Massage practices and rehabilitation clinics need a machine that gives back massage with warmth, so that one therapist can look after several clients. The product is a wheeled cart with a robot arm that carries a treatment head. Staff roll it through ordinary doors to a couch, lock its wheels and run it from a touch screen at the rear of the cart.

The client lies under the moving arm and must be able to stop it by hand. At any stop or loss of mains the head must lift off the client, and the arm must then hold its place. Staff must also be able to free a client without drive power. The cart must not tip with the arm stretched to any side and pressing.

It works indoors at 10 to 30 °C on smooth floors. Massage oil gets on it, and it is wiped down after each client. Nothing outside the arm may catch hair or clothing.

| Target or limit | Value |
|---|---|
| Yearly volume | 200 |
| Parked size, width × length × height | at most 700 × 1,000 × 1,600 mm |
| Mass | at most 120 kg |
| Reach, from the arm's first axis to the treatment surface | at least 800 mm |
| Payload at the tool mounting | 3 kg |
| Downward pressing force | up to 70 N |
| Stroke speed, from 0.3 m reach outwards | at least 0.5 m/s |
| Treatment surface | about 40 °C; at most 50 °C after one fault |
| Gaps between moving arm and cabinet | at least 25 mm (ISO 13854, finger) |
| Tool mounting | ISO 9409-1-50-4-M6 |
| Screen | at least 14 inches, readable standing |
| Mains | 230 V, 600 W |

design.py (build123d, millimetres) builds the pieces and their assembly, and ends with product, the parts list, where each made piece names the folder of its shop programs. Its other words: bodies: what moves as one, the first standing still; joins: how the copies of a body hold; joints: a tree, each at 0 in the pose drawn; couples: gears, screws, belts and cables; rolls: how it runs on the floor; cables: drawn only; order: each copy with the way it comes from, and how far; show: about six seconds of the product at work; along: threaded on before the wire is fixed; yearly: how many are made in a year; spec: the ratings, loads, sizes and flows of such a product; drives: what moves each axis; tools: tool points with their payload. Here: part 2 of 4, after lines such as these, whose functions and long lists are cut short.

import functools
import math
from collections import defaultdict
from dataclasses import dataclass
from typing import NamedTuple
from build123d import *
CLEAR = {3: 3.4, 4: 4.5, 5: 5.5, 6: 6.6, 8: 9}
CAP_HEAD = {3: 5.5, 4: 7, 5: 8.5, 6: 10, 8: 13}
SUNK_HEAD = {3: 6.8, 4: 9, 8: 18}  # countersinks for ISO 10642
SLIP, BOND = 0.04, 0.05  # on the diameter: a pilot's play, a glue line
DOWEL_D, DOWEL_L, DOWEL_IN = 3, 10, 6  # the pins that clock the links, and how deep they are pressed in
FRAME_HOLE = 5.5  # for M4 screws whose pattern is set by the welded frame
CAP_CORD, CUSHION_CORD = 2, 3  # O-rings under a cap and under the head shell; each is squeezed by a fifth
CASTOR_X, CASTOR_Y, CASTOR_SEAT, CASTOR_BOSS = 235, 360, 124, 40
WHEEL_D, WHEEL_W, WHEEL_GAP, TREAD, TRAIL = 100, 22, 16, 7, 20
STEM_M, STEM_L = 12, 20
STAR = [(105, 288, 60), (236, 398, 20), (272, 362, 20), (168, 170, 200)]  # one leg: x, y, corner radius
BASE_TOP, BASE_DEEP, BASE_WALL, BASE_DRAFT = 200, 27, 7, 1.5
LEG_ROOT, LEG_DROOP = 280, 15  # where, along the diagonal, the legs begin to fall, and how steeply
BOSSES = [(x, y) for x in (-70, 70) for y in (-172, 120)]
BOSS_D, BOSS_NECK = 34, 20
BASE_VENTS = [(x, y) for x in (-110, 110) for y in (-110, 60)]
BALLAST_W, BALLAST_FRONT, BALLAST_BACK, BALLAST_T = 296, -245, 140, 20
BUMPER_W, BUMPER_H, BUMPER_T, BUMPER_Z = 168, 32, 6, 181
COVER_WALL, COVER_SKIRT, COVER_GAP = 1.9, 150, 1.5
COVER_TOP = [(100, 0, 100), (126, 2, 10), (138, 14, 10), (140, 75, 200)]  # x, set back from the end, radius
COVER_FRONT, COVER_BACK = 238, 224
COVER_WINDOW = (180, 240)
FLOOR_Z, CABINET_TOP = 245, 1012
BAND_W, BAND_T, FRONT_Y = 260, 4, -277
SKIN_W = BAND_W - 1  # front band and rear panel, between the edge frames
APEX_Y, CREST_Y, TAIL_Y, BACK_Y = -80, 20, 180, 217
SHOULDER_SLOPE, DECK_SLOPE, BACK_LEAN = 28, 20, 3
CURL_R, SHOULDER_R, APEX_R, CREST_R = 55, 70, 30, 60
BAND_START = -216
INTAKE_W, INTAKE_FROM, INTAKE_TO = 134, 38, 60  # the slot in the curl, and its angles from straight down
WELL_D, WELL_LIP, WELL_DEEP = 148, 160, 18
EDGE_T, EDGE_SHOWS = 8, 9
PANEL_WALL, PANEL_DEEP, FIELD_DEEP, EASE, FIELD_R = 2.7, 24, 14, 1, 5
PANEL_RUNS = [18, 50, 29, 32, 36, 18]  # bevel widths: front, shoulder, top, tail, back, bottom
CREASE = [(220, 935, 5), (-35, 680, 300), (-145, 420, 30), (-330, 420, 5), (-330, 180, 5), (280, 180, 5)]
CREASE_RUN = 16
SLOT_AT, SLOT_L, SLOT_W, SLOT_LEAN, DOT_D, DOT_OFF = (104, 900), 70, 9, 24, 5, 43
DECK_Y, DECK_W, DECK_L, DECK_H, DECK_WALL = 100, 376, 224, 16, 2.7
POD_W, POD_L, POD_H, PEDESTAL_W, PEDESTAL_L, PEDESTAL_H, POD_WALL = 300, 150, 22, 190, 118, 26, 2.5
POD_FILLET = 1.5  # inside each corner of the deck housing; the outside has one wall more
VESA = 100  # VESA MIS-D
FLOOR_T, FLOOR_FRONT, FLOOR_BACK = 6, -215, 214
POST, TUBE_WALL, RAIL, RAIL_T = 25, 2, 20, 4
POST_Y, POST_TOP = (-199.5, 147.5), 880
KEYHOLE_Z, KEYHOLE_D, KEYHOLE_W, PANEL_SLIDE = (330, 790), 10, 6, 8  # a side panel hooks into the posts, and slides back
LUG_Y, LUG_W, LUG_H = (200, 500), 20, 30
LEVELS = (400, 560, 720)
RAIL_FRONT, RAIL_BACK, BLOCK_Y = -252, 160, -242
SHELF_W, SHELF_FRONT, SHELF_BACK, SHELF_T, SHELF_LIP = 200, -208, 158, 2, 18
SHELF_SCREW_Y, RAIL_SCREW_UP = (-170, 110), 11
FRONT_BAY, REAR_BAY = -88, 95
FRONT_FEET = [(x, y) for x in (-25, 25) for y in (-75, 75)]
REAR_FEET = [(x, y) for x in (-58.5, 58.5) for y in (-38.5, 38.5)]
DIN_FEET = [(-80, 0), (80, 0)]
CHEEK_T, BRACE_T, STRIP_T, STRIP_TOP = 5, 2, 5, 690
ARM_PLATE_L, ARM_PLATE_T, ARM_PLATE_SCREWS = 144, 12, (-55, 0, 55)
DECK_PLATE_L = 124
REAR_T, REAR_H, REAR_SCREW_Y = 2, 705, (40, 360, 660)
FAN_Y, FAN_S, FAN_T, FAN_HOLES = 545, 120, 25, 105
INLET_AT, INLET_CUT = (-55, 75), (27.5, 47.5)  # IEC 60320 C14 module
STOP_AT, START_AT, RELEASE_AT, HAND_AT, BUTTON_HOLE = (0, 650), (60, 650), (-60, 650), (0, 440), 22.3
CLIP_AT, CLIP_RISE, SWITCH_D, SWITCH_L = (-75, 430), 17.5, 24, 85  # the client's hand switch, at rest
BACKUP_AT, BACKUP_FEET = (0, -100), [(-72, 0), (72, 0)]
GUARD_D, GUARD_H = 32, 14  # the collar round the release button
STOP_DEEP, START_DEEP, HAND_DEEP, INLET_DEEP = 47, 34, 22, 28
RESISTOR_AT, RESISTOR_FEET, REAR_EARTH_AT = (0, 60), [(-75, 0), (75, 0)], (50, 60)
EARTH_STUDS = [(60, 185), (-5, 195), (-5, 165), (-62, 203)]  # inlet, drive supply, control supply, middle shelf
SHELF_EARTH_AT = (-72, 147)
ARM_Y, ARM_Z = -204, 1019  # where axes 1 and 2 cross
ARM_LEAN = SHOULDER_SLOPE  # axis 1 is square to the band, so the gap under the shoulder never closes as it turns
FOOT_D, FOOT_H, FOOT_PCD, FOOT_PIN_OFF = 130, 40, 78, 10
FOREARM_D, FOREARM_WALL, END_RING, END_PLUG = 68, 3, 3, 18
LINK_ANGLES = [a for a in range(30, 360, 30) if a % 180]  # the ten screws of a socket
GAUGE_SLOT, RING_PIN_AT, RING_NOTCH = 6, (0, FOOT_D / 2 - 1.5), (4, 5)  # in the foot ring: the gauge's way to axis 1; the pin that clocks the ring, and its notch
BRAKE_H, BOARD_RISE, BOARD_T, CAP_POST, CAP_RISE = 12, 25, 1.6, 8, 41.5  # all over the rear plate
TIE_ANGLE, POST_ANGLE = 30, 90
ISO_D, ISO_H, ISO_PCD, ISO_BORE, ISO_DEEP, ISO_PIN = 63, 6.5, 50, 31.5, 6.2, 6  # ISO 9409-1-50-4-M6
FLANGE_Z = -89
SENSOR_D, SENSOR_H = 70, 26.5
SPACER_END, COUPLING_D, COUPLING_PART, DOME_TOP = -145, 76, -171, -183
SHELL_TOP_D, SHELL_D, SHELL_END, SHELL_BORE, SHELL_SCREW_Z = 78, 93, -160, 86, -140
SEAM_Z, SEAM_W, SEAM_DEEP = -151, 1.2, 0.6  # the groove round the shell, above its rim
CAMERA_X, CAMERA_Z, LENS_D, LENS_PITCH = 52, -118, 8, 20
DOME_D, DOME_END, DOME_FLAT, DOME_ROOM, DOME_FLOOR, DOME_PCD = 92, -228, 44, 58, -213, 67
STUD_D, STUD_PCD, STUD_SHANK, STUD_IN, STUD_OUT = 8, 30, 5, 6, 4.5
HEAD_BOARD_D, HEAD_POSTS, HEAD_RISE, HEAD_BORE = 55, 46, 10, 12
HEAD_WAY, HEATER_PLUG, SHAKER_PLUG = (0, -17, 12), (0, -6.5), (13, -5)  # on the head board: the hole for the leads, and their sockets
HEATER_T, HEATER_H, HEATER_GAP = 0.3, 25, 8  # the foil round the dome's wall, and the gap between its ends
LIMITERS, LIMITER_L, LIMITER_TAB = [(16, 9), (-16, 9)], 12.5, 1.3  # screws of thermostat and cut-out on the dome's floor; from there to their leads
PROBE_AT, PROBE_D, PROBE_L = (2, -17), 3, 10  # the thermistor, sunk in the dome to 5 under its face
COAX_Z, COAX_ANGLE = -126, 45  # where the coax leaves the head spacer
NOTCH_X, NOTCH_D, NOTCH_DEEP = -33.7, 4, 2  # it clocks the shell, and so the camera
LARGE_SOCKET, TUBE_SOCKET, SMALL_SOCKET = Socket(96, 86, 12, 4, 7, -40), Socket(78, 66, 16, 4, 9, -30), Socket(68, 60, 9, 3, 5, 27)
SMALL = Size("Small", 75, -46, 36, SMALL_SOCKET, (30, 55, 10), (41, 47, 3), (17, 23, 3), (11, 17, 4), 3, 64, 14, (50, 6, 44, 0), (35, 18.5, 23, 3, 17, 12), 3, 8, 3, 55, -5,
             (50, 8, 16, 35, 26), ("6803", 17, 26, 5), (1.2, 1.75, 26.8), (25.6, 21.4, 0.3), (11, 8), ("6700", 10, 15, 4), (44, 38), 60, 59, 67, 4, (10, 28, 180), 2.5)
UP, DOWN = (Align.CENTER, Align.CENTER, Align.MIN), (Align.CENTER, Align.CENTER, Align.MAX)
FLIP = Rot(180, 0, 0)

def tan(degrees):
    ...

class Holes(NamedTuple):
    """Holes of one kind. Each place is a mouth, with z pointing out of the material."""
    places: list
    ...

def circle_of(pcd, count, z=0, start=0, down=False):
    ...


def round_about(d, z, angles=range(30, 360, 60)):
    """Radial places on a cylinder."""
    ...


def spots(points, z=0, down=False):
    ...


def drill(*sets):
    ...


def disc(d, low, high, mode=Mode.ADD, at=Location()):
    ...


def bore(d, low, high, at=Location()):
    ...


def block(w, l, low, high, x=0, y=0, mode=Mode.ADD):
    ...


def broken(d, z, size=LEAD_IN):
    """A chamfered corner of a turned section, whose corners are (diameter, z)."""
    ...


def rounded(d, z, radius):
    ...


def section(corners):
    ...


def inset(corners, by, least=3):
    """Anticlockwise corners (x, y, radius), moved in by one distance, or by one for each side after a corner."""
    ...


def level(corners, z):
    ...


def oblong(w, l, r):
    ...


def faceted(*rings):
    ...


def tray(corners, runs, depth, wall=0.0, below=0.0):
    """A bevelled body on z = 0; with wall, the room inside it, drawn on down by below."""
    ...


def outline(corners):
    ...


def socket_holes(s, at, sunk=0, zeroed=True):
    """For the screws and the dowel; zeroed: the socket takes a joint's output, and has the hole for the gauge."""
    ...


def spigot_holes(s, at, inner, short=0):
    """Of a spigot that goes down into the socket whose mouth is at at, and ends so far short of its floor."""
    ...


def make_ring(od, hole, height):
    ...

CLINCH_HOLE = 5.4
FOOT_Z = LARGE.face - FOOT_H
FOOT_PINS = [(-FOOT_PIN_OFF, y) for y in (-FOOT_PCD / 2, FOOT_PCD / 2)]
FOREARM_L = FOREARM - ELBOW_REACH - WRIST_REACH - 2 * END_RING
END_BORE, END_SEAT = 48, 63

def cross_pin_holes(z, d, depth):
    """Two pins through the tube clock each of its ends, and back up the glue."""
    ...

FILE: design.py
def forearm_tube_section():
    hole, deep = FOREARM_D - 2 * FOREARM_WALL, END_PLUG + 1
    return [(FOREARM_D, 0), (FOREARM_D, FOREARM_L), broken(END_SEAT, FOREARM_L), (END_SEAT, FOREARM_L - deep), (hole, FOREARM_L - deep), (hole, deep), (END_SEAT, deep), broken(END_SEAT, 0)]


def forearm_tube_holes():
    return [cross_pin_holes(z, FOREARM_D, FOREARM_WALL) for z in (END_PLUG / 2, FOREARM_L - END_PLUG / 2)]


def make_forearm_tube():
    with BuildPart() as tube:
        revolve(section(forearm_tube_section()), Axis.Z)
        drill(*forearm_tube_holes())
    return tube.part


def forearm_end_section():
    s, plug, tip = SMALL_SOCKET, END_SEAT - 2 * BOND, 0.5 - SMALL_SOCKET.depth
    return [broken(END_BORE, END_RING + END_PLUG), broken(plug, END_RING + END_PLUG), (plug, END_RING), (FOREARM_D, END_RING), (FOREARM_D, 0), (s.bore - SLIP, 0),
            broken(s.bore - SLIP, tip), broken(END_BORE, tip)]


def forearm_end_holes():
    return [*spigot_holes(SMALL_SOCKET, Location(), END_BORE, 0.5), cross_pin_holes(END_RING + END_PLUG / 2, END_SEAT, (END_SEAT - END_BORE) / 2 + 0.5)]


def make_forearm_end():
    with BuildPart() as end:
        revolve(section(forearm_end_section()), Axis.Z)
        drill(*forearm_end_holes())
    return end.part


# ================================================================ head, in the frame of the last joint's output
SENSOR_END, SHELL_TOP = FLANGE_Z - SENSOR_H, FLANGE_Z + ISO_H
PILOT_H, SHELL_SEAT = 4, FLANGE_Z + 0.8 * CUSHION_CORD  # the sensor presses the shell against the tool flange through an O-ring


def tool_flange_section():
    s, top = SMALL_SOCKET, SMALL.face
    return [broken(s.bore, top), broken(s.od, top), broken(s.od, SHELL_TOP), (ISO_D - 0.02, SHELL_TOP), broken(ISO_D - 0.02, FLANGE_Z, 1), broken(ISO_BORE, FLANGE_Z, 1),
            (ISO_BORE, FLANGE_Z + ISO_DEEP), (HEAD_BORE, FLANGE_Z + ISO_DEEP), (HEAD_BORE, -78), (38, -78), (38, top - s.depth), (s.bore, top - s.depth)]


def tool_flange_holes():
    return [Holes(circle_of(ISO_PCD, 4, FLANGE_Z, 45, True), 6, 8, "tap", False), Holes(circle_of(ISO_PCD, 1, FLANGE_Z, 0, True), ISO_PIN, ISO_DEEP, "ream", False)]


def make_tool_flange():
    with BuildPart() as flange:
        revolve(section(tool_flange_section()), Axis.Z)
        drill(*tool_flange_holes(), *socket_holes(SMALL_SOCKET, Pos(0, 0, SMALL.face)))
        bore(NOTCH_D, SHELL_TOP, SHELL_TOP + NOTCH_DEEP, Pos(NOTCH_X, 0, 0))
    return flange.part


SENSOR_SCREWS, SENSOR_THREADS = circle_of(ISO_PCD, 4, FLANGE_Z - 10, 45, True), Holes(circle_of(ISO_PCD, 4, SENSOR_END, 0, True), 6, 13, "tap")
COUPLING_SCREWS, DOME_SCREWS = circle_of(ISO_PCD, 4, SPACER_END - 10, 0, True), circle_of(DOME_PCD, 4, DOME_TOP + 6, 45)


def counterbored(seats, m, grip, head_room):
    drill(Holes(seats, CLEAR[m], grip), Holes([p * Pos(0, 0, head_room) for p in seats], CAP_HEAD[m] + 0.8, head_room))


def make_force_sensor():
    with BuildPart() as sensor:
        revolve(section([(HEAD_BORE, FLANGE_Z + PILOT_H), broken(ISO_BORE - SLIP, FLANGE_Z + PILOT_H), (ISO_BORE - SLIP, FLANGE_Z), broken(SENSOR_D, FLANGE_Z),
                         broken(SENSOR_D, SENSOR_END), broken(ISO_BORE, SENSOR_END), (ISO_BORE, SENSOR_END + 5), (HEAD_BORE, SENSOR_END + 5)]), Axis.Z)
        counterbored(SENSOR_SCREWS, 6, 10, SENSOR_H - 10)
        drill(SENSOR_THREADS, Holes(circle_of(ISO_PCD, 1, FLANGE_Z), ISO_PIN + SLIP, 7))
    return sensor.part


def head_spacer_section():
    return [(24, SENSOR_END + PILOT_H), broken(ISO_BORE - SLIP, SENSOR_END + PILOT_H), (ISO_BORE - SLIP, SENSOR_END), broken(ISO_D, SENSOR_END), broken(ISO_D, SPACER_END),
            broken(ISO_BORE, SPACER_END), (ISO_BORE, SENSOR_END - 3), (24, SENSOR_END - 3)]


def head_spacer_holes():
    return [Holes(circle_of(ISO_PCD, 4, SPACER_END, 0, True), CLEAR[6], SENSOR_END - SPACER_END), Holes(round_about(ISO_D, COAX_Z, [COAX_ANGLE]), 5, (ISO_D - ISO_BORE) / 2 + 1)]


def make_head_spacer():
    with BuildPart() as spacer:  # of laminate: it keeps the dome's heat from the force sensor
        revolve(section(head_spacer_section()), Axis.Z)
        drill(*head_spacer_holes())
    return spacer.part


MAGNET = (72, 63, 5)


def coupling_key(play):
    with BuildSketch(Plane.XY.offset(COUPLING_PART)) as key:  # its flat keys the head
        Circle(17 + play)
        with Locations((14 + play, 0)):
            Rectangle(10, 40, align=(Align.MIN, Align.CENTER), mode=Mode.SUBTRACT)
    return key.sketch


def make_coupling_socket():
    with BuildPart() as half:
        disc(COUPLING_D, COUPLING_PART, SPACER_END)
        disc(ISO_BORE - SLIP, SPACER_END, SPACER_END + PILOT_H)
        extrude(coupling_key(0.05), 11, mode=Mode.SUBTRACT)
        add(make_ring(*MAGNET).moved(Pos(0, 0, COUPLING_PART)), mode=Mode.SUBTRACT)
        counterbored(COUPLING_SCREWS, 6, 10, SPACER_END - COUPLING_PART - 10)
    return half.part


def make_coupling_plug():
    with BuildPart() as half:
        disc(COUPLING_D, DOME_TOP, COUPLING_PART)
        disc(DOME_ROOM - SLIP, DOME_TOP - 2, DOME_TOP)
        extrude(coupling_key(0), 10)
        counterbored(DOME_SCREWS, 3, 6, COUPLING_PART - DOME_TOP - 6)
    return half.part


def shell_section(more=0):
    return [(0, SHELL_TOP), rounded(SHELL_TOP_D + more, SHELL_TOP, 3), rounded(SHELL_D + more, SHELL_SCREW_Z + 8, 60), broken(SHELL_D + more, SHELL_END), (0, SHELL_END)]


def shell_holes():
    return Holes(round_about(SHELL_D, SHELL_SCREW_Z), CLEAR[3], 6, sink=SUNK_HEAD[3])


CAMERA_AT = Pos(CAMERA_X, 0, CAMERA_Z) * Rot(0, 90, 0)
LENSES = spots([(-LENS_PITCH / 2, 0), (LENS_PITCH / 2, 0)])


def make_head_shell():
    with BuildPart() as shield:  # the raised oval beside the camera
        revolve(section(shell_section(3.5)), Axis.Z)
        with BuildSketch(Plane.YZ.rotated((0, 0, -60))):
            with Locations((0, -112)):
                Ellipse(17, 22)
        extrude(amount=SHELL_D, mode=Mode.INTERSECT)
    with BuildPart() as shell:
        revolve(section(shell_section()), Axis.Z)
        add(shield.part)
        revolve(section([(SHELL_D - 2 * SEAM_DEEP, SEAM_Z), (SHELL_D + 1, SEAM_Z), (SHELL_D + 1, SEAM_Z - SEAM_W), (SHELL_D - 2 * SEAM_DEEP, SEAM_Z - SEAM_W)]), Axis.Z, mode=Mode.SUBTRACT)
        add(faceted(level(oblong(66, 38, 14), -18), level(oblong(46, 22, 9), 0)).moved(CAMERA_AT))
        revolve(section([(0, SHELL_TOP), (ISO_D + 0.5, SHELL_TOP), (ISO_D + 0.5, SHELL_SEAT), (SHELL_TOP_D - 4, SHELL_SEAT), (SHELL_BORE, SHELL_SCREW_Z + 14),
                         (SHELL_BORE, SHELL_END), (0, SHELL_END)]), Axis.Z, mode=Mode.SUBTRACT)
        disc(NOTCH_D - 0.5, SHELL_TOP, SHELL_TOP + NOTCH_DEEP - 0.5, at=Pos(NOTCH_X, 0, 0))
        with Locations(CAMERA_AT):
            block(32.6, 12.6, -20, -2, mode=Mode.SUBTRACT)
        drill(Holes([CAMERA_AT * p for p in LENSES], LENS_D + 0.6, 3), shell_holes())
    return shell.part


def make_camera():
    with BuildPart() as camera:
        block(32, 12, -10, -2)
        for lens in LENSES:
            disc(LENS_D, -2, 0, at=lens)
    return camera.part


def shell_ring_section():
    plug = SHELL_BORE - 0.5
    return [broken(COUPLING_D + 2, SHELL_SCREW_Z + 5), broken(plug, SHELL_SCREW_Z + 5), (plug, SHELL_END), (SHELL_D - 3, SHELL_END), broken(SHELL_D - 3, SHELL_END - 3, 1),
            broken(COUPLING_D + 2, SHELL_END - 3)]


def shell_ring_holes():
    return [Holes(round_about(SHELL_BORE, SHELL_SCREW_Z), 3, 5, "tap")]


def make_shell_ring():
    with BuildPart() as ring:
        revolve(section(shell_ring_section()), Axis.Z)
        drill(*shell_ring_holes())
    return ring.part


def dome_section():
    return [(0, DOME_FLOOR), (DOME_ROOM, DOME_FLOOR), broken(DOME_ROOM, DOME_TOP), broken(DOME_D, DOME_TOP, 4), rounded(DOME_D, DOME_TOP - 22, 24),
            rounded(DOME_FLAT + 10, DOME_END, 10), (0, DOME_END)]


def dome_holes():
    return [Holes(circle_of(DOME_PCD, 4, DOME_TOP, 45), 3, 7.5, "tap", False), Holes(circle_of(HEAD_POSTS, 3, DOME_FLOOR, POST_ANGLE) + spots(LIMITERS, DOME_FLOOR), 3, 7, "tap", False),
            Holes(spots([PROBE_AT], DOME_FLOOR), PROBE_D + 2 * BOND, PROBE_L, through=False), Holes(circle_of(STUD_PCD, 6, DOME_END, 0, True), STUD_SHANK, STUD_IN + 1, "ream", False)]


def make_dome():
    with BuildPart() as dome:
        revolve(section(dome_section()), Axis.Z)
        drill(*dome_holes())
    return dome.part


def make_heater():
    od = DOME_ROOM - BOND
    with BuildPart() as foil:  # 44 cm2 at 0.46 W/cm2: it runs 4 K over the dome
        disc(od, 0, HEATER_H)
        bore(od - 2 * HEATER_T, 0, HEATER_H)
        block(HEATER_GAP, od / 2, 0, HEATER_H, 0, od / 2, Mode.SUBTRACT)
        block(10, 2, 0, 6, 0, 1 - od / 2)  # the patch over its leads
        disc(od, 0, HEATER_H, Mode.INTERSECT)
    return foil.part


def make_limiter():
    with BuildPart() as switch:  # TO-220 outline; its tab lies on bare metal, in thermal paste
        block(10, LIMITER_L + 3, 0, LIMITER_TAB, 0, (3 - LIMITER_L) / 2)
        block(10, 9, LIMITER_TAB, 4.5, 0, 4.5 - LIMITER_L)
        bore(CLEAR[3], 0, LIMITER_TAB)
    return switch.part


def stud_section():
    return [(0, STUD_OUT), rounded(STUD_D, STUD_OUT, 3), (STUD_D, 0), (STUD_SHANK - BOND, 0), broken(STUD_SHANK - BOND, -STUD_IN), (0, -STUD_IN)]


def make_stud():
    with BuildPart() as stud:
        revolve(section(stud_section()), Axis.Z)
    return stud.part


def make_head_board():
    with BuildPart() as board:
        disc(HEAD_BOARD_D, 0, BOARD_T)
        bore(HEAD_WAY[2], 0, BOARD_T, Pos(*HEAD_WAY[:2]))
        drill(Holes(circle_of(HEAD_POSTS, 3, BOARD_T, POST_ANGLE), 3.2, BOARD_T))
    return board.part


# ================================================================ base
CASTORS = [(x, y) for y in (-CASTOR_Y, CASTOR_Y) for x in (-CASTOR_X, CASTOR_X)]
AXLE = Pos(TRAIL, 0, WHEEL_D / 2 - CASTOR_SEAT) * Rot(90, 0, 0)
BASE_UNDER, BOSS_SHOULDER = BASE_TOP - BASE_DEEP, FLOOR_Z - COVER_WALL - BOND


def make_castor_stem():
    with BuildPart() as stem:
        revolve(section([(0, STEM_L), broken(STEM_M, STEM_L, 1), (STEM_M, 0), (26, 0), (26, -4), (18, -6), (18, -10), (30, -12), (30, -16), (12, -16), (12, -50), (0, -50)]), Axis.Z)
    return stem.part


def make_castor_body():
    with BuildPart() as body:
        disc(32, -60, -16.1)
        disc(WHEEL_D - 6, -WHEEL_GAP / 2, WHEEL_GAP / 2, at=AXLE)
        block(22, WHEEL_GAP - 2, -44, -38, TRAIL + 32)  # brake pedal
        for side in (AXLE, AXLE * FLIP):
            bore(WHEEL_D + 2, WHEEL_GAP / 2 - 0.1, WHEEL_D, side)
        bore(10.1, -WHEEL_GAP, WHEEL_GAP, AXLE)
        bore(12.1, -50.2, -16)
    return body.part


def make_castor_tyre():
    low, high = WHEEL_GAP / 2, WHEEL_GAP / 2 + WHEEL_W
    with BuildPart() as tyre:
        revolve(section([(WHEEL_D - 2 * TREAD, low), rounded(WHEEL_D, low, 4), rounded(WHEEL_D, high, 4), (WHEEL_D - 2 * TREAD, high)]), Axis.Z)
    return tyre.part


def make_castor_hub():
    low, high = WHEEL_GAP / 2, WHEEL_GAP / 2 + WHEEL_W
    with BuildPart() as hub:
        revolve(section([(0, 0), (10, 0), (10, low), (WHEEL_D - 2 * TREAD, low), (WHEEL_D - 2 * TREAD, high), rounded(40, high + 2.5, 100), (14, high + 2.5),
                         (14, high + 1.5), (0, high + 1.5)]), Axis.Z)
        mirror(about=Plane.XY)
    return hub.part


def four_ways(front, back):
    """An anticlockwise ring from the right-hand corners at the front and at the back."""
    right = [(x, -y, r) for x, y, r in front] + back[::-1]
    return right + [(-x, y, r) for x, y, r in right[::-1]]


def star(by):
    return inset(four_ways(STAR, STAR), by)


def arch(x, y, top):
    """Height of the arched surface that is level at top between the legs."""
    return top - max((abs(x) + abs(y)) / math.sqrt(2) - LEG_ROOT, 0) * tan(LEG_DROOP)


def under_arch(top, drop=100):
    with BuildPart() as room:
        for z, half in ((top - drop, LEG_ROOT + drop / tan(LEG_DROOP)), (top, LEG_ROOT)):
            with BuildSketch(Plane.XY.offset(z)):
                Rectangle(2 * half, 2 * half, rotation=45)
        loft(ruled=True)
    return room.part


def base_plan(by=0, draft=BASE_DRAFT):
    low, high = CASTOR_SEAT - 10, BASE_TOP + 5
    return faceted(level(star(0.5 + by), low), level(star(0.5 + by + (high - low) * tan(draft)), high))


@functools.cache
def base_hollow(stock=0):
    """All that is open under the base: the arch, and the pockets between rim, ribs and bosses."""
    with BuildPart() as hollow:
        add(base_plan(BASE_WALL, 2 * BASE_DRAFT))
        add(under_arch(BASE_TOP - BASE_WALL), mode=Mode.INTERSECT)
        for x in {x for x, _ in BOSSES}:
            block(BASE_WALL, 2 * STAR[0][1], CASTOR_SEAT - 10, BASE_TOP, x, mode=Mode.SUBTRACT)
        for y in {y for _, y in BOSSES}:
            block(2 * CASTOR_X, BASE_WALL, CASTOR_SEAT - 10, BASE_TOP, 0, y, Mode.SUBTRACT)
        with Locations(*spots(CASTORS, CASTOR_SEAT)):  # the tips of the legs are solid
            Cone(32, 35, BASE_TOP - CASTOR_SEAT, align=UP, mode=Mode.SUBTRACT)
        add(under_arch(BASE_UNDER))
        for places, z, r, high in ((BOSSES, BASE_UNDER - 3, BOSS_D / 2 - 1, BASE_DEEP), (CASTORS, CASTOR_SEAT, CASTOR_BOSS / 2, 50)):
            with Locations(*spots(places, z - stock)):
                Cone(r - 0.04 * stock, r + 0.06 * high, high + stock, align=UP, mode=Mode.SUBTRACT)
    return hollow.part


def base_holes():
    """Air holes in the deck, then the threads."""
    return [Holes(spots(BASE_VENTS, BASE_TOP), 9, BASE_WALL), Holes(spots(BOSSES, FLOOR_Z), 8, 18, "tap", False),
            Holes(spots(BOSSES, BASE_UNDER - 3, True), 8, 18, "tap", False), Holes(spots(CASTORS, CASTOR_SEAT, True), STEM_M, STEM_L + 3, "tap", False)]


def base_body(boss_top=BOSS_SHOULDER):
    with BuildPart() as body:
        add(base_plan())
        add(under_arch(BASE_TOP), mode=Mode.INTERSECT)
        with Locations(*spots(BOSSES, BASE_TOP - 1)):
            Cone(BOSS_D / 2, BOSS_D / 2 - 0.035 * (boss_top - BASE_TOP + 1), boss_top - BASE_TOP + 1, align=UP)
    return body.part


def make_base():
    with BuildPart() as base:
        add(base_body())
        add(base_hollow(), mode=Mode.SUBTRACT)
        for place in spots(BOSSES):
            disc(BOSS_NECK, BOSS_SHOULDER, FLOOR_Z, at=place)
        drill(*base_holes())
    return base.part


def cover_body(wall=0.0, below=0.0):
    edge = lambda by, over: [(x, y, arch(px, py, BASE_TOP + over), r) for (x, y, r), (px, py, _) in zip(star(by), star(0))]
    top = four_ways(*([(x, end - back, r) for x, back, r in COVER_TOP] for end in (COVER_FRONT, COVER_BACK)))
    return faceted(level(star(0.95 * wall), COVER_SKIRT - below), edge(3.3 + 0.95 * wall, 11 - 0.5 * wall), edge(9 + 0.8 * wall, 20 - 0.78 * wall), level(inset(top, wall / 2), FLOOR_Z - wall))


def cover_window(by=0):
    with BuildSketch() as window:
        with Locations((0, sum(y for _, y in BOSSES) / 4)):
            RectangleRounded(*[side - 2 * by for side in COVER_WINDOW], 15 - by)
    return window.sketch


def make_base_cover():
    with BuildPart() as cover:
        add(cover_body())
        add(cover_body(COVER_WALL), mode=Mode.SUBTRACT)
        add(under_arch(BASE_TOP + COVER_GAP), mode=Mode.SUBTRACT)
        with BuildSketch(Plane.XY.offset(FLOOR_Z)):
            add(cover_window())
            with Locations(*BOSSES):
                Circle(BOSS_NECK / 2 + 0.5)
        extrude(amount=-2 * COVER_WALL, mode=Mode.SUBTRACT)
    return cover.part


def ballast_holes():
    return [Holes(spots(BOSSES, 0, True), CLEAR[8], BALLAST_T, sink=SUNK_HEAD[8])]


def make_ballast():
    with BuildPart() as plate:
        with BuildSketch():
            with Locations((0, (BALLAST_FRONT + BALLAST_BACK) / 2)):
                RectangleRounded(BALLAST_W, BALLAST_BACK - BALLAST_FRONT, 12)
        extrude(amount=BALLAST_T)
        drill(*ballast_holes())
    return plate.part


def make_bumper():
    with BuildPart() as bumper:
        with BuildSketch():
            RectangleRounded(BUMPER_W, BUMPER_H, 4)
        extrude(amount=BUMPER_T)
    return bumper.part


# ================================================================ cabinet skin; side views are (y, z)
SHOULDER_Z = CABINET_TOP - (APEX_Y - FRONT_Y) * tan(SHOULDER_SLOPE)
TAIL_Z = CABINET_TOP - (TAIL_Y - CREST_Y) * tan(DECK_SLOPE)
PROFILE = [(FRONT_Y, FLOOR_Z, CURL_R), (FRONT_Y, SHOULDER_Z, SHOULDER_R), (APEX_Y, CABINET_TOP, APEX_R), (CREST_Y, CABINET_TOP, CREST_R), (TAIL_Y, TAIL_Z, 8), (BACK_Y, FLOOR_Z, 8)]
DECK_AT = Pos(0, DECK_Y, CABINET_TOP - (DECK_Y - CREST_Y) * tan(DECK_SLOPE)) * Rot(-DECK_SLOPE, 0, 0)
REAR_AT = Pos(0, BACK_Y - REAR_T, FLOOR_Z) * Rot(BACK_LEAN, 0, 0) * Plane((0, 0, 0), (-1, 0, 0), (0, 1, 0)).location
ARM_AT = Pos(0, ARM_Y, ARM_Z) * Rot(ARM_LEAN, 0, 0)
WELL_AT = ARM_AT * Pos(0, 0, (ARM_AT.inverse() * Pos(0, APEX_Y, CABINET_TOP)).position.Z)  # where axis 1 passes through the band
VESA_HOLES = [(x, y) for x in (-VESA / 2, VESA / 2) for y in (-VESA / 2, VESA / 2)]
DECK_CABLE_D = 24
BAND_LINE = [(BAND_START, FLOOR_Z), *[c[:2] for c in PROFILE[:5]]]


def in_the_curl(places, wide, inner, outer, beyond=0):
    """Arcs about the axis of the curl, over the intake's angles and so many degrees beyond."""
    curl = Axis((0, FRONT_Y + CURL_R, FLOOR_Z + CURL_R), (-1, 0, 0))
    with BuildPart() as arcs:
        with BuildSketch(Plane(Pos(curl.position) * Rot(90 - INTAKE_FROM + beyond, 0, 0))):
            with Locations(*[(x, -(inner + outer) / 2) for x in places]):
                Rectangle(wide, outer - inner)
        revolve(axis=curl, revolution_arc=INTAKE_TO - INTAKE_FROM + 2 * beyond)
    return arcs.part


def make_intake_grille():
    lining = CURL_R - BAND_T - 0.1
    with BuildPart() as grille:
        add(in_the_curl([0], INTAKE_W + 14, lining - 8, lining, 8))
        add(in_the_curl([0], INTAKE_W, lining - 5, CURL_R), mode=Mode.SUBTRACT)
        add(in_the_curl(range(-60, 61, 8), 4, lining - 9, CURL_R, -1), mode=Mode.SUBTRACT)
    return grille.part


def make_front_band():
    with BuildPart() as band:
        with BuildSketch(Plane.YZ):
            with BuildLine() as skin:
                FilletPolyline(*BAND_LINE, radius=[c[2] for c in PROFILE[:4]])
                offset(skin.line, amount=BAND_T, side=Side.RIGHT)
            make_face()
        extrude(amount=SKIN_W / 2, both=True)
        add(in_the_curl([0], INTAKE_W, CURL_R - 2 * BAND_T, CURL_R + BAND_T), mode=Mode.SUBTRACT)
        drill(Holes([WELL_AT], WELL_D, BAND_T), Holes([DECK_AT], DECK_CABLE_D, BAND_T), Holes([DECK_AT * p for p in spots(VESA_HOLES)], 6, BAND_T))
    return band.part


def make_arm_well():
    with BuildPart() as well:
        revolve(section([(WELL_D - 6, -WELL_DEEP), (WELL_D - 1, -WELL_DEEP), (WELL_D - 1, 0), (WELL_LIP, 0), rounded(WELL_LIP - 2, 2, 1), rounded(WELL_D - 6, 2, 2)]), Axis.Z)
    return well.part


BLOCK_L = BLOCK_Y + 10 - FRONT_Y - BAND_T
BLOCK_HOLE = Holes([Pos(0, 0, EDGE_T)], CLEAR[4], EDGE_T)


def make_band_block():
    with BuildPart() as lug:
        with BuildSketch():
            with Locations((10 - BLOCK_L / 2, 0)):
                Rectangle(BLOCK_L, 30)
        extrude(amount=EDGE_T)
        drill(BLOCK_HOLE)
    return lug.part


PANEL_STUDS = [(y + PANEL_SLIDE / 2, z) for y in POST_Y for z in KEYHOLE_Z]
EDGE_WINDOW = [(-185, 275, 20), (133, 275, 20), (133, 930, 20), (10, 980, 20), (-85, 980, 20), (-185, 920, 20)]


def edge_frame_holes():
    return [Holes(spots(PANEL_STUDS, EDGE_T), 5, EDGE_T)]


def make_edge_frame():
    with BuildPart() as frame:
        with BuildSketch():
            add(outline([(y, max(z, FLOOR_Z + 1), r) for y, z, r in PROFILE[::-1]]))  # clear of the base cover
            add(outline(EDGE_WINDOW), mode=Mode.SUBTRACT)
        extrude(amount=EDGE_T)
        drill(*edge_frame_holes())
    return frame.part


LUG_HOLE = Holes([Pos(0, 0, EDGE_T)], 5, EDGE_T)


def make_panel_lug():
    with BuildPart() as lug:
        with BuildSketch():
            with Locations(((POST - LUG_W) / 2, 0)):
                Rectangle(LUG_W, LUG_H)
        extrude(amount=EDGE_T)
        drill(LUG_HOLE)
    return lug.part


SLOT_PLACE = Pos(*SLOT_AT) * Rot(0, 0, SLOT_LEAN - 90)


def panel_body(wall=0.0, below=0.0):
    shows = [EDGE_SHOWS, EDGE_SHOWS, 0, 0, 0, EDGE_SHOWS]
    order = lambda sides: [sides[k] for k in (5, 4, 3, 2, 1, 0)]
    corners = inset([PROFILE[k] for k in (0, 5, 4, 3, 2, 1)], order(shows), 8)
    step, lean = PANEL_DEEP - FIELD_DEEP, math.atan2(PANEL_DEEP - FIELD_DEEP, CREASE_RUN)
    field = inset(CREASE, CREASE_RUN - wall * math.tan(lean / 2))
    with BuildPart() as body:
        add(tray(corners, order(PANEL_RUNS), PANEL_DEEP, wall, below))
        add(faceted(level(field, FIELD_DEEP - wall), level(inset(field, -1.5 * CREASE_RUN), FIELD_DEEP - wall + 1.5 * step)), mode=Mode.SUBTRACT)
        fillet(body.edges().filter_by(GeomType.BSPLINE).filter_by_position(Axis.Z, FIELD_DEEP - wall - 0.01, FIELD_DEEP - wall + 0.01), FIELD_R - wall)
    return body.part


def slot_and_dot(play):
    with BuildSketch() as shapes:
        SlotOverall(SLOT_L - play, SLOT_W - play)
        with Locations((DOT_OFF, 0)):
            Circle((DOT_D - play) / 2)
    return shapes.sketch


@functools.cache
def make_right_panel():
    with BuildPart() as panel:
        add(panel_body())
        add(panel_body(PANEL_WALL), mode=Mode.SUBTRACT)
        extrude(Pos(0, 0, PANEL_DEEP) * SLOT_PLACE * slot_and_dot(0), -2 * PANEL_WALL, mode=Mode.SUBTRACT)
    return panel.part


def make_left_panel():
    with BuildPart() as panel:
        add(make_right_panel())
        mirror(about=Plane.YZ, mode=Mode.REPLACE)
    return panel.part


def make_slot_insert():
    with BuildPart() as insert:
        with BuildSketch():
            with Locations((5, 0)):
                SlotOverall(SLOT_L + 16, SLOT_W + 5)
        extrude(amount=-2)
        with BuildSketch():
            SlotOverall(SLOT_L - 0.5, SLOT_W - 0.5)
        extrude(amount=PANEL_WALL)
    return insert.part


DECK_RUN, POD_TOP = 9, PEDESTAL_H + POD_H
DECK_TOP = POD_TOP + DECK_H + 0.05  # the shell is formed and painted a little thick


def deck_body(wall=0.0, below=0.0):
    return tray(oblong(DECK_W, DECK_L, 16), [DECK_RUN] * 4, DECK_H, wall, below)


def deck_holes(z):
    return [Holes(spots(VESA_HOLES, z), 5, 2 * DECK_WALL), Holes([Pos(0, 0, z)], DECK_CABLE_D, 2 * DECK_WALL)]


def make_deck_shell():
    with BuildPart() as shell:  # it lies upside down on the deck housing
        add(deck_body())
        add(deck_body(DECK_WALL), mode=Mode.SUBTRACT)
        drill(*deck_holes(DECK_H))
    return shell.part

def pod_body(wall=0.0):
    ring = lambda w, l, z: level(oblong(w - 2 * wall, l - 2 * wall, 12 - wall), z)
    step = PEDESTAL_H + wall
    with BuildPart() as body:
        add(faceted(ring(PEDESTAL_W, PEDESTAL_L, wall), ring(PEDESTAL_W + 22, PEDESTAL_L + 6, step)))
        add(faceted(ring(POD_W - 20, POD_L - 12, step), ring(POD_W - 0.2, POD_L - 0.2, POD_TOP - 2), ring(POD_W, POD_L, POD_TOP)))
        floor, ledge = body.faces().filter_by(Plane.XY).sort_by(Axis.Z)[:2]
        fillet(floor.edges() + ledge.outer_wire().edges(), POD_FILLET + POD_WALL - wall)
        fillet(body.faces().filter_by(Plane.XY).sort_by(Axis.Z)[1].inner_wires()[0].edges(), POD_FILLET + wall)
    return body.part


def pod_hollow():
    boss = revolve(section([(0, 0), (16, 0), (16, POD_WALL), rounded(10.8, POD_WALL, 0.8), (9.6, POD_TOP), (0, POD_TOP)]), Axis.Z, mode=Mode.PRIVATE)
    with BuildPart() as hollow:
        add(pod_body(POD_WALL))
        with Locations(*spots(VESA_HOLES)):
            add(boss, mode=Mode.SUBTRACT)
    return hollow.part


def make_deck_housing():
    with BuildPart() as housing:
        add(pod_body())
        add(pod_hollow(), mode=Mode.SUBTRACT)
        with Locations(*spots(VESA_HOLES)):
            Cone(3, 2.5, POD_TOP, align=UP, mode=Mode.SUBTRACT)
        bore(DECK_CABLE_D, 0, POD_WALL)
    return housing.part


SCREEN_THREADS = Holes(spots(VESA_HOLES, 0, True), 4, 9, "tap")


def make_screen():
    with BuildPart() as screen:
        block(DECK_W - 28, DECK_L - 24, 0, DECK_H - DECK_WALL - 2)
        with BuildSketch(Plane.XY.offset(DECK_H - DECK_WALL)):
            RectangleRounded(DECK_W - 9, DECK_L - 9, 12)
        extrude(amount=-2)
        drill(SCREEN_THREADS)
    return screen.part


def make_rear_panel():
    with BuildPart() as panel:
        with BuildSketch():
            with Locations((0, (REAR_H + 1) / 2)):
                RectangleRounded(SKIN_W, REAR_H - 1, 2)
            with Locations(*REAR_SCREWS):
                Circle(FRAME_HOLE / 2, mode=Mode.SUBTRACT)
            with Locations(*FAN_SCREWS, REAR_EARTH_AT, CLIP_AT):
                Circle(CLEAR[4] / 2, mode=Mode.SUBTRACT)
            with Locations(STOP_AT, START_AT, RELEASE_AT, HAND_AT):
                Circle(BUTTON_HOLE / 2, mode=Mode.SUBTRACT)
            with Locations(INLET_AT):
                Rectangle(*INLET_CUT, mode=Mode.SUBTRACT)
            for x in range(-49, 50, 7):  # fan grille
                with Locations((x, FAN_Y)):
                    SlotOverall(2 * round(math.sqrt(56 ** 2 - x ** 2)), 4, rotation=90, mode=Mode.SUBTRACT)
            with Locations((0, 240)):
                with GridLocations(12, 70, 13, 2):
                    SlotOverall(55, 4, rotation=90, mode=Mode.SUBTRACT)
        extrude(amount=REAR_T)
    return panel.part


# ================================================================ frame
POST_X, RAIL_X, FLOOR_TOP = BAND_W / 2 - POST / 2, BAND_W / 2 - POST - RAIL / 2, FLOOR_Z + FLOOR_T
INSIDE = BAND_W - 2 * POST - 2 * CHEEK_T  # between the cheeks
FAN_SCREWS = [(x, FAN_Y + y) for x in (-FAN_HOLES / 2, FAN_HOLES / 2) for y in (-FAN_HOLES / 2, FAN_HOLES / 2)]
REAR_SCREWS = [(x, y) for x in (-POST_X, POST_X) for y in REAR_SCREW_Y]
PLATE_AT = ARM_AT * Pos(0, 0, FOOT_Z - ARM_PLATE_T)


def floor_holes():
    feet = [(at[0] + x, at[1] + y) for at, pattern in ((RESISTOR_AT, RESISTOR_FEET), (BACKUP_AT, BACKUP_FEET)) for x, y in pattern]
    return [Holes(spots(feet + EARTH_STUDS, FLOOR_T), 4, FLOOR_T, "tap")]


def make_floor():
    with BuildPart() as plate:
        with BuildSketch():
            with Locations((0, (FLOOR_FRONT + FLOOR_BACK) / 2)):
                RectangleRounded(BAND_W, FLOOR_BACK - FLOOR_FRONT, 2)
            with Locations(*BOSSES):
                Circle(CLEAR[8] / 2, mode=Mode.SUBTRACT)
            with GridLocations(18, 0, 9, 1):
                SlotOverall(64, 8, rotation=90, mode=Mode.SUBTRACT)
        extrude(amount=FLOOR_T)
        drill(*floor_holes())
    return plate.part


KEYHOLE_END = PANEL_SLIDE / 2 + 1  # centre of the slot's round end


def post_holes():
    """The keyholes go through both walls, so one post serves left and right."""
    return [Holes([Pos(POST / 2, -PANEL_SLIDE / 2, z) * Rot(0, 90, 0) for z in KEYHOLE_Z], KEYHOLE_D, POST)]


def make_post():
    with BuildPart() as post:
        with BuildSketch(Plane.XY.offset(FLOOR_TOP)):
            RectangleRounded(POST, POST, TUBE_WALL + 1)
            RectangleRounded(POST - 2 * TUBE_WALL, POST - 2 * TUBE_WALL, 1, mode=Mode.SUBTRACT)
        extrude(amount=POST_TOP - FLOOR_TOP)
        drill(*post_holes())
        with BuildSketch(Plane.YZ):
            for z in KEYHOLE_Z:
                SlotCenterPoint((0, z), (KEYHOLE_END, z), KEYHOLE_W)
        extrude(amount=POST / 2, both=True, mode=Mode.SUBTRACT)
    return post.part


def rail_holes():
    """Both legs have the same holes, so one rail serves left and right."""
    up = RAIL_T + RAIL_SCREW_UP
    legs = Pos(up, 0, 0) * Rot(90, 0, 0), Pos(0, up, 0) * Rot(0, -90, 0)
    return [Holes([Pos(0, 0, BLOCK_Y) * leg for leg in legs], 4, RAIL_T, "tap"), Holes([Pos(0, 0, y) * leg for y in SHELF_SCREW_Y for leg in legs], FRAME_HOLE, RAIL_T)]


def make_rail():
    with BuildPart() as rail:
        with BuildSketch(Plane.XY.offset(RAIL_FRONT)):
            Polygon((0, 0), (RAIL, 0), (RAIL, RAIL_T), (RAIL_T, RAIL_T), (RAIL_T, RAIL), (0, RAIL), align=None)
        extrude(amount=RAIL_BACK - RAIL_FRONT)
        drill(*rail_holes())
    return rail.part


def side_view(place):
    return place.position.Y, place.position.Z


def plate_screws(side):
    return [Pos(side * INSIDE / 2, y, ARM_PLATE_T / 2) * Rot(0, side * 90, 0) for y in ARM_PLATE_SCREWS]


def make_cheek():
    under_deck = [side_view(DECK_AT * Pos(0, y, -BAND_T - CHEEK_T)) for y in (DECK_PLATE_L / 2 + 6, -DECK_PLATE_L / 2 - 6)]
    at_strip = [side_view(REAR_AT * Pos(0, y, 0)) for y in (STRIP_TOP - 50, STRIP_TOP)]
    by_arm = [side_view(PLATE_AT * Pos(0, y, 20)) for y in (ARM_PLATE_L / 2 + 4, -ARM_PLATE_L / 2 - 4)]
    low = POST_TOP - 60
    corners = [(POST_Y[0] - POST / 2 + 3, low), (POST_Y[1] + POST / 2, low), *at_strip, *under_deck, *by_arm, (POST_Y[0] - POST / 2 + 3, POST_TOP - 15)]
    with BuildPart() as cheek:
        with BuildSketch():
            add(outline([(y, z, 2) for y, z in corners]))
            add(outline([(-150, 850, 10), (120, 850, 10), (120, 930, 10), (20, 965, 10), (-60, 940, 10)]), mode=Mode.SUBTRACT)
            with Locations(*[side_view(PLATE_AT * p) for p in plate_screws(1)]):
                Circle(CLEAR[6] / 2, mode=Mode.SUBTRACT)
        extrude(amount=CHEEK_T)
    return cheek.part


def make_brace():
    low, high, half = FLOOR_TOP + 10, POST_TOP - 20, RAIL_X - 22
    with BuildPart() as brace:
        with BuildSketch():
            with Locations((0, (low + high) / 2)):
                RectangleRounded(BAND_W - 10, high - low, 3)
            with Locations(*[(x, z - RAIL_T + RAIL / 2) for x in (-RAIL_X, RAIL_X) for z in LEVELS]):
                Rectangle(RAIL + 2, RAIL + 2, mode=Mode.SUBTRACT)
            for a, b in zip((low, *LEVELS), (*LEVELS, high)):  # two windows leave a diagonal in each bay
                add(outline([(-half, a + 14, 4), (half - 24, a + 14, 4), (-half, b - 34, 4)]), mode=Mode.SUBTRACT)
                add(outline([(half, b - 14, 4), (24 - half, b - 14, 4), (half, a + 34, 4)]), mode=Mode.SUBTRACT)
        extrude(amount=BRACE_T)
    return brace.part


STRIP_FOOT = FLOOR_T / math.cos(math.radians(BACK_LEAN))


def rear_strip_holes():
    return [Holes(spots([(0, y) for y in REAR_SCREW_Y]), 4, STRIP_T, "tap"), Holes(spots([(0, y) for y in LUG_Y]), CLEAR[4], STRIP_T, sink=SUNK_HEAD[4])]


def make_rear_strip():
    with BuildPart() as strip:
        with BuildSketch(Plane.YZ):
            Polygon((STRIP_FOOT, 0), (STRIP_FOOT + STRIP_T * tan(BACK_LEAN), -STRIP_T), (STRIP_TOP, -STRIP_T), (STRIP_TOP, 0), align=None)
        extrude(amount=POST / 2, both=True)
        drill(*rear_strip_holes())
    return strip.part


def make_deck_plate():
    with BuildPart() as plate:
        with BuildSketch():
            RectangleRounded(BAND_W - 2 * POST + 16, DECK_PLATE_L, 3)
        extrude(amount=CHEEK_T)
        drill(Holes(spots(VESA_HOLES, CHEEK_T), 5, CHEEK_T), Holes([Pos(0, 0, CHEEK_T)], DECK_CABLE_D, CHEEK_T))
    return plate.part


ARM_PLATE_BORE, PIN_DEEP = 40, 9


def arm_plate_holes():
    return ([Holes(circle_of(FOOT_PCD, 4, ARM_PLATE_T, 45), CLEAR[6], ARM_PLATE_T), Holes(spots(FOOT_PINS, ARM_PLATE_T), 5, PIN_DEEP, "ream", False),
             Holes(spots([RING_PIN_AT], ARM_PLATE_T), DOWEL_D, DOWEL_IN, "ream", False)],
            [Holes(plate_screws(1) + plate_screws(-1), 6, 13, "tap", False)])


def make_arm_plate():
    with BuildPart() as plate:
        block(INSIDE, ARM_PLATE_L, 0, ARM_PLATE_T)
        bore(ARM_PLATE_BORE, 0, ARM_PLATE_T)
        drill(*sum(arm_plate_holes(), []))
    return plate.part


# A shelf lies on both rails and is screwed to the right one, from outside; so the frame's width needn't be exact.
SHELF_SIDES = RAIL_X + RAIL / 2 - RAIL_T - SHELF_W, RAIL_X + RAIL / 2 - RAIL_T
SHELF_NUTS = Holes([Pos(SHELF_SIDES[1] - SHELF_T, y, RAIL_SCREW_UP) * Rot(0, -90, 0) for y in SHELF_SCREW_Y], CLINCH_HOLE, SHELF_T)


def shelf_cutouts():
    with BuildSketch() as cuts:
        with Locations(*[(x, FRONT_BAY + y) for x, y in FRONT_FEET], *[(x, REAR_BAY + y) for x, y in DIN_FEET], SHELF_EARTH_AT):
            Circle(CLEAR[4] / 2)
        with Locations(*[(x, REAR_BAY + y) for x, y in REAR_FEET]):
            Circle(CLEAR[3] / 2)
        with Locations((0, FRONT_BAY)):
            with GridLocations(20, 0, 8, 1):
                SlotOverall(110, 8, rotation=90)
    return cuts.sketch


def make_shelf():
    left, right = SHELF_SIDES
    with BuildPart() as shelf:
        with BuildSketch(Plane.XZ.offset(-SHELF_BACK)):
            with BuildLine() as skin:
                FilletPolyline((left, SHELF_LIP), (left, 0), (right, 0), (right, SHELF_LIP), radius=2 * SHELF_T)
                offset(skin.line, amount=SHELF_T, side=Side.LEFT)
            make_face()
        extrude(amount=SHELF_BACK - SHELF_FRONT)
        extrude(shelf_cutouts(), SHELF_T, mode=Mode.SUBTRACT)
        drill(SHELF_NUTS)
    return shelf.part


# ================================================================ electrics, bought
FRONT_THREADS, REAR_THREADS = Holes(spots(FRONT_FEET, 0, True), 4, 5, "tap"), Holes(spots(REAR_FEET, 0, True), 3, 5, "tap")
FAN_THREADS = Holes(spots([(x, y - FAN_Y) for x, y in FAN_SCREWS]), 4, 10, "tap")
SUPPLY_48, SUPPLY_24, CONTROLLER, COMPUTER, BACKUP = (124, 225, 41), (159, 97, 30), (150, 210, 60), (160, 200, 55), (130, 120, 110)
LEDGE_L, LEDGE_H, MODULE_H, DIN_H = 17, 18, 70, 7.5


def make_case(size, *threads):
    """A ventilated case with its terminals on a ledge at +y."""
    w, l, h = size
    with BuildPart() as case:
        block(w, l, 0, h)
        block(w - 6, LEDGE_L, LEDGE_H, h, 0, (l - LEDGE_L) / 2, Mode.SUBTRACT)
        with Locations((0, -LEDGE_L / 2, h)):
            with GridLocations(14, 0, int(w / 16), 1):
                Box(4, l - 50, 3, mode=Mode.SUBTRACT)
        drill(*threads)
    return case.part


def make_backup():
    with BuildPart() as unit:
        add(make_case(BACKUP))
        block(BACKUP[0] + 30, 40, 0, 2)
        drill(Holes(spots(BACKUP_FEET, 2), CLEAR[4], 2))
    return unit.part


def make_din_rail():
    with BuildPart() as rail:  # EN 60715, 35 x 7.5
        block(176, 27, 0, DIN_H)
        block(176, 35, DIN_H - 1, DIN_H)
        block(176, 25, 1, DIN_H, mode=Mode.SUBTRACT)
        drill(Holes(spots(DIN_FEET, 1), CLEAR[4], 1))
    return rail.part


def make_din_module(w):
    with BuildPart() as module:
        block(w, 82, 3, MODULE_H - 20)
        block(w, 45, MODULE_H - 20, MODULE_H)
        block(w, 35, DIN_H - 1, DIN_H, mode=Mode.SUBTRACT)
        block(w, 32, 3, DIN_H, mode=Mode.SUBTRACT)
    return module.part


def make_nut(m, across, high):
    with BuildPart() as nut:
        with BuildSketch():
            RegularPolygon(across / 2, 6, major_radius=False)
            Circle(m / 2, mode=Mode.SUBTRACT)
        extrude(amount=high)
    return nut.part


def make_grommet(hole, wall, opening):
    with BuildPart() as grommet:
        disc(hole + 0.6, 0, wall)
        disc(hole + 6, -2, 0)
        bore(opening, -2, wall)
    return grommet.part


def make_resistor():
    with BuildPart() as resistor:
        block(165, 40, 0, 2)
        block(135, 40, 2, 20)
        drill(Holes(spots(RESISTOR_FEET, 2), CLEAR[4], 2))
    return resistor.part


def make_ring_terminal():
    with BuildPart() as lug:
        disc(8, 0, 1)
        block(12, 3.5, 0, 1, 7)
        block(7, 3.5, 1, 3.5, 9.5)
        bore(4.3, 0, 1)
    return lug.part


def make_fan_frame():
    with BuildPart() as frame:
        with BuildSketch():
            RectangleRounded(FAN_S, FAN_S, 6)
            Circle(FAN_S / 2 - 2.2, mode=Mode.SUBTRACT)
        extrude(amount=-FAN_T)
        disc(42, -4, 0)
        with PolarLocations(0, 2, 45, 180):
            Box(FAN_S, 4, 3, align=DOWN)
        disc(4, -18, -4)
        drill(FAN_THREADS)
    return frame.part


def make_fan_rotor():
    with BuildPart() as rotor:
        disc(42, -23, -4.2)
        with Locations(*[p * Rot(35, 0, 0) for p in circle_of(74, 7, -14)]):
            Box(36, 26, 1.2)
        bore(4.1, -18.2, -4)
    return rotor.part


def make_inlet():
    w, l = INLET_CUT
    with BuildPart() as inlet:
        block(31, 51.5, 0, 3)
        block(w - 0.2, l - 0.2, -INLET_DEEP, 0)
        block(w + 1, 12, -REAR_T - 2, -REAR_T)  # snaps
        block(24, 16, -14, 3, 0, -13.5, Mode.SUBTRACT)
        for x, y in ((-7, -15), (0, -11), (7, -15)):
            block(2, 4, -14, 0, x, y)
        block(20, 13, 3, 6, 0, 14)
    return inlet.part


def make_button_body():
    with BuildPart() as body:
        disc(29.5, 0, 11)
        disc(22, -STOP_DEEP, 0)
        bore(16.1, -2, 11)
    return body.part


def make_stop_head():
    with BuildPart() as head:
        revolve(section([(0, 3), (16, 3), (16, 20), (40, 24), rounded(40, 39, 8), (0, 39)]), Axis.Z)
    return head.part


def make_push_button():
    with BuildPart() as button:
        disc(25, 0, 2)
        disc(18, 2, 3.5)
        disc(22, -START_DEEP, 0)
    return button.part


def make_release_button():
    with BuildPart() as button:  # it lies deep in its collar, where only a fingertip reaches it
        revolve(section([(0, -STOP_DEEP), (22, -STOP_DEEP), (22, 0), (GUARD_D, 0), broken(GUARD_D, GUARD_H, 1), broken(GUARD_D - 6, GUARD_H, 1), (GUARD_D - 6, 2), (18, 2), (18, 4), (0, 4)]), Axis.Z)
    return button.part


def make_hand_switch_socket():
    with BuildPart() as socket:
        disc(25, 0, 2)
        disc(22, -HAND_DEEP, 0)
        bore(12, -10, 2)
    return socket.part


PLUG_L = 28


def make_hand_switch_plug():
    with BuildPart() as plug:
        revolve(section([(0, -8), broken(12, -8), (12, 2), (16, 2), (16, 18), (9, PLUG_L), (0, PLUG_L)]), Axis.Z)
    return plug.part


def make_hand_switch():
    with BuildPart() as switch:  # its collar lies on the clip
        revolve(section([(0, 15 - SWITCH_L), (9, 15 - SWITCH_L), rounded(SWITCH_D, 35 - SWITCH_L, 10), (SWITCH_D, 0), (SWITCH_D + 4, 0), rounded(SWITCH_D + 4, 10, 2), (16, 10),
                         rounded(16, 15, 2), (0, 15)]), Axis.Z)
    return switch.part


SWITCH_IN_CLIP = Pos(0, 7, CLIP_RISE) * Rot(-90, 0, 0)


def make_switch_clip():
    with BuildPart() as clip:
        block(14, 14, 0, 8)
        disc(SWITCH_D + 4, -14, 0, at=SWITCH_IN_CLIP)
        bore(SWITCH_D, -14, 0, SWITCH_IN_CLIP)
        block(0.8 * SWITCH_D, 14, CLIP_RISE, 2 * CLIP_RISE, mode=Mode.SUBTRACT)
        counterbored([Pos(0, 0, 3)], 4, 3, 5)
    return clip.part


# ================================================================ where everything goes
PLACES, BODIES, JOINS, JOINTS, COUPLES, DRIVES = defaultdict(list), {"cart": []}, [], [], [], []
X, Y, Z = Vector(1, 0, 0), Vector(0, 1, 0), Vector(0, 0, 1)


def point(at, x=0, y=0, z=0):
    return [round(v, 4) for v in (at * Pos(x, y, z)).position]


def way(at, v=Z):
    return [round(c, 6) for c in (at * Pos(v)).position - at.position]


def copy(piece, at=Location(), body="cart"):
    """Places one more copy of a piece, and gives its name."""
    PLACES[piece].append(at)
    BODIES.setdefault(body, []).append(name := f"{piece}-{len(PLACES[piece])}")
    return name


def copies(piece, at, places, body="cart"):
    return [copy(piece, at * p, body) for p in places]


def put(names, at=Location(), side=Z, travel=30):
    return {"put": names if isinstance(names, list) else [names], "from": way(at, side), "travel": travel}


def group(name, steps, at=Location(), side=Z, travel=30):
    return [{"group": name, "steps": steps}, put("@" + name, at, side, travel)]


def screws(piece, at, places, body="cart", reach=None):
    """The steps that drive these screws, each along its own axis; reach leads from there into the open."""
    steps, length = {}, int(piece.rpartition("x")[2]) + 2
    for p in places:
        step = {"put": [], "path": [[c * (length + 20) for c in way(at * p)], reach]} if reach else put([], at * p, Z, length)
        steps.setdefault(tuple(way(at * p)), step)["put"].append(copy(piece, at * p, body))
    return list(steps.values())


def join(how, one, *others):
    JOINS.extend([one, other, how] for other in others)


def hinge(name, on, moves, at, **more):
    JOINTS.append({"name": name, "type": "hinge", "on": on, "moves": moves, "at": point(at), "axis": way(at), **more})


def socket_screws(s, at, body):
    return screws("Link screw M3x10" if s.m == 3 else "Link screw M4x12", at, round_about(s.od, -s.setback, LINK_ANGLES), body)
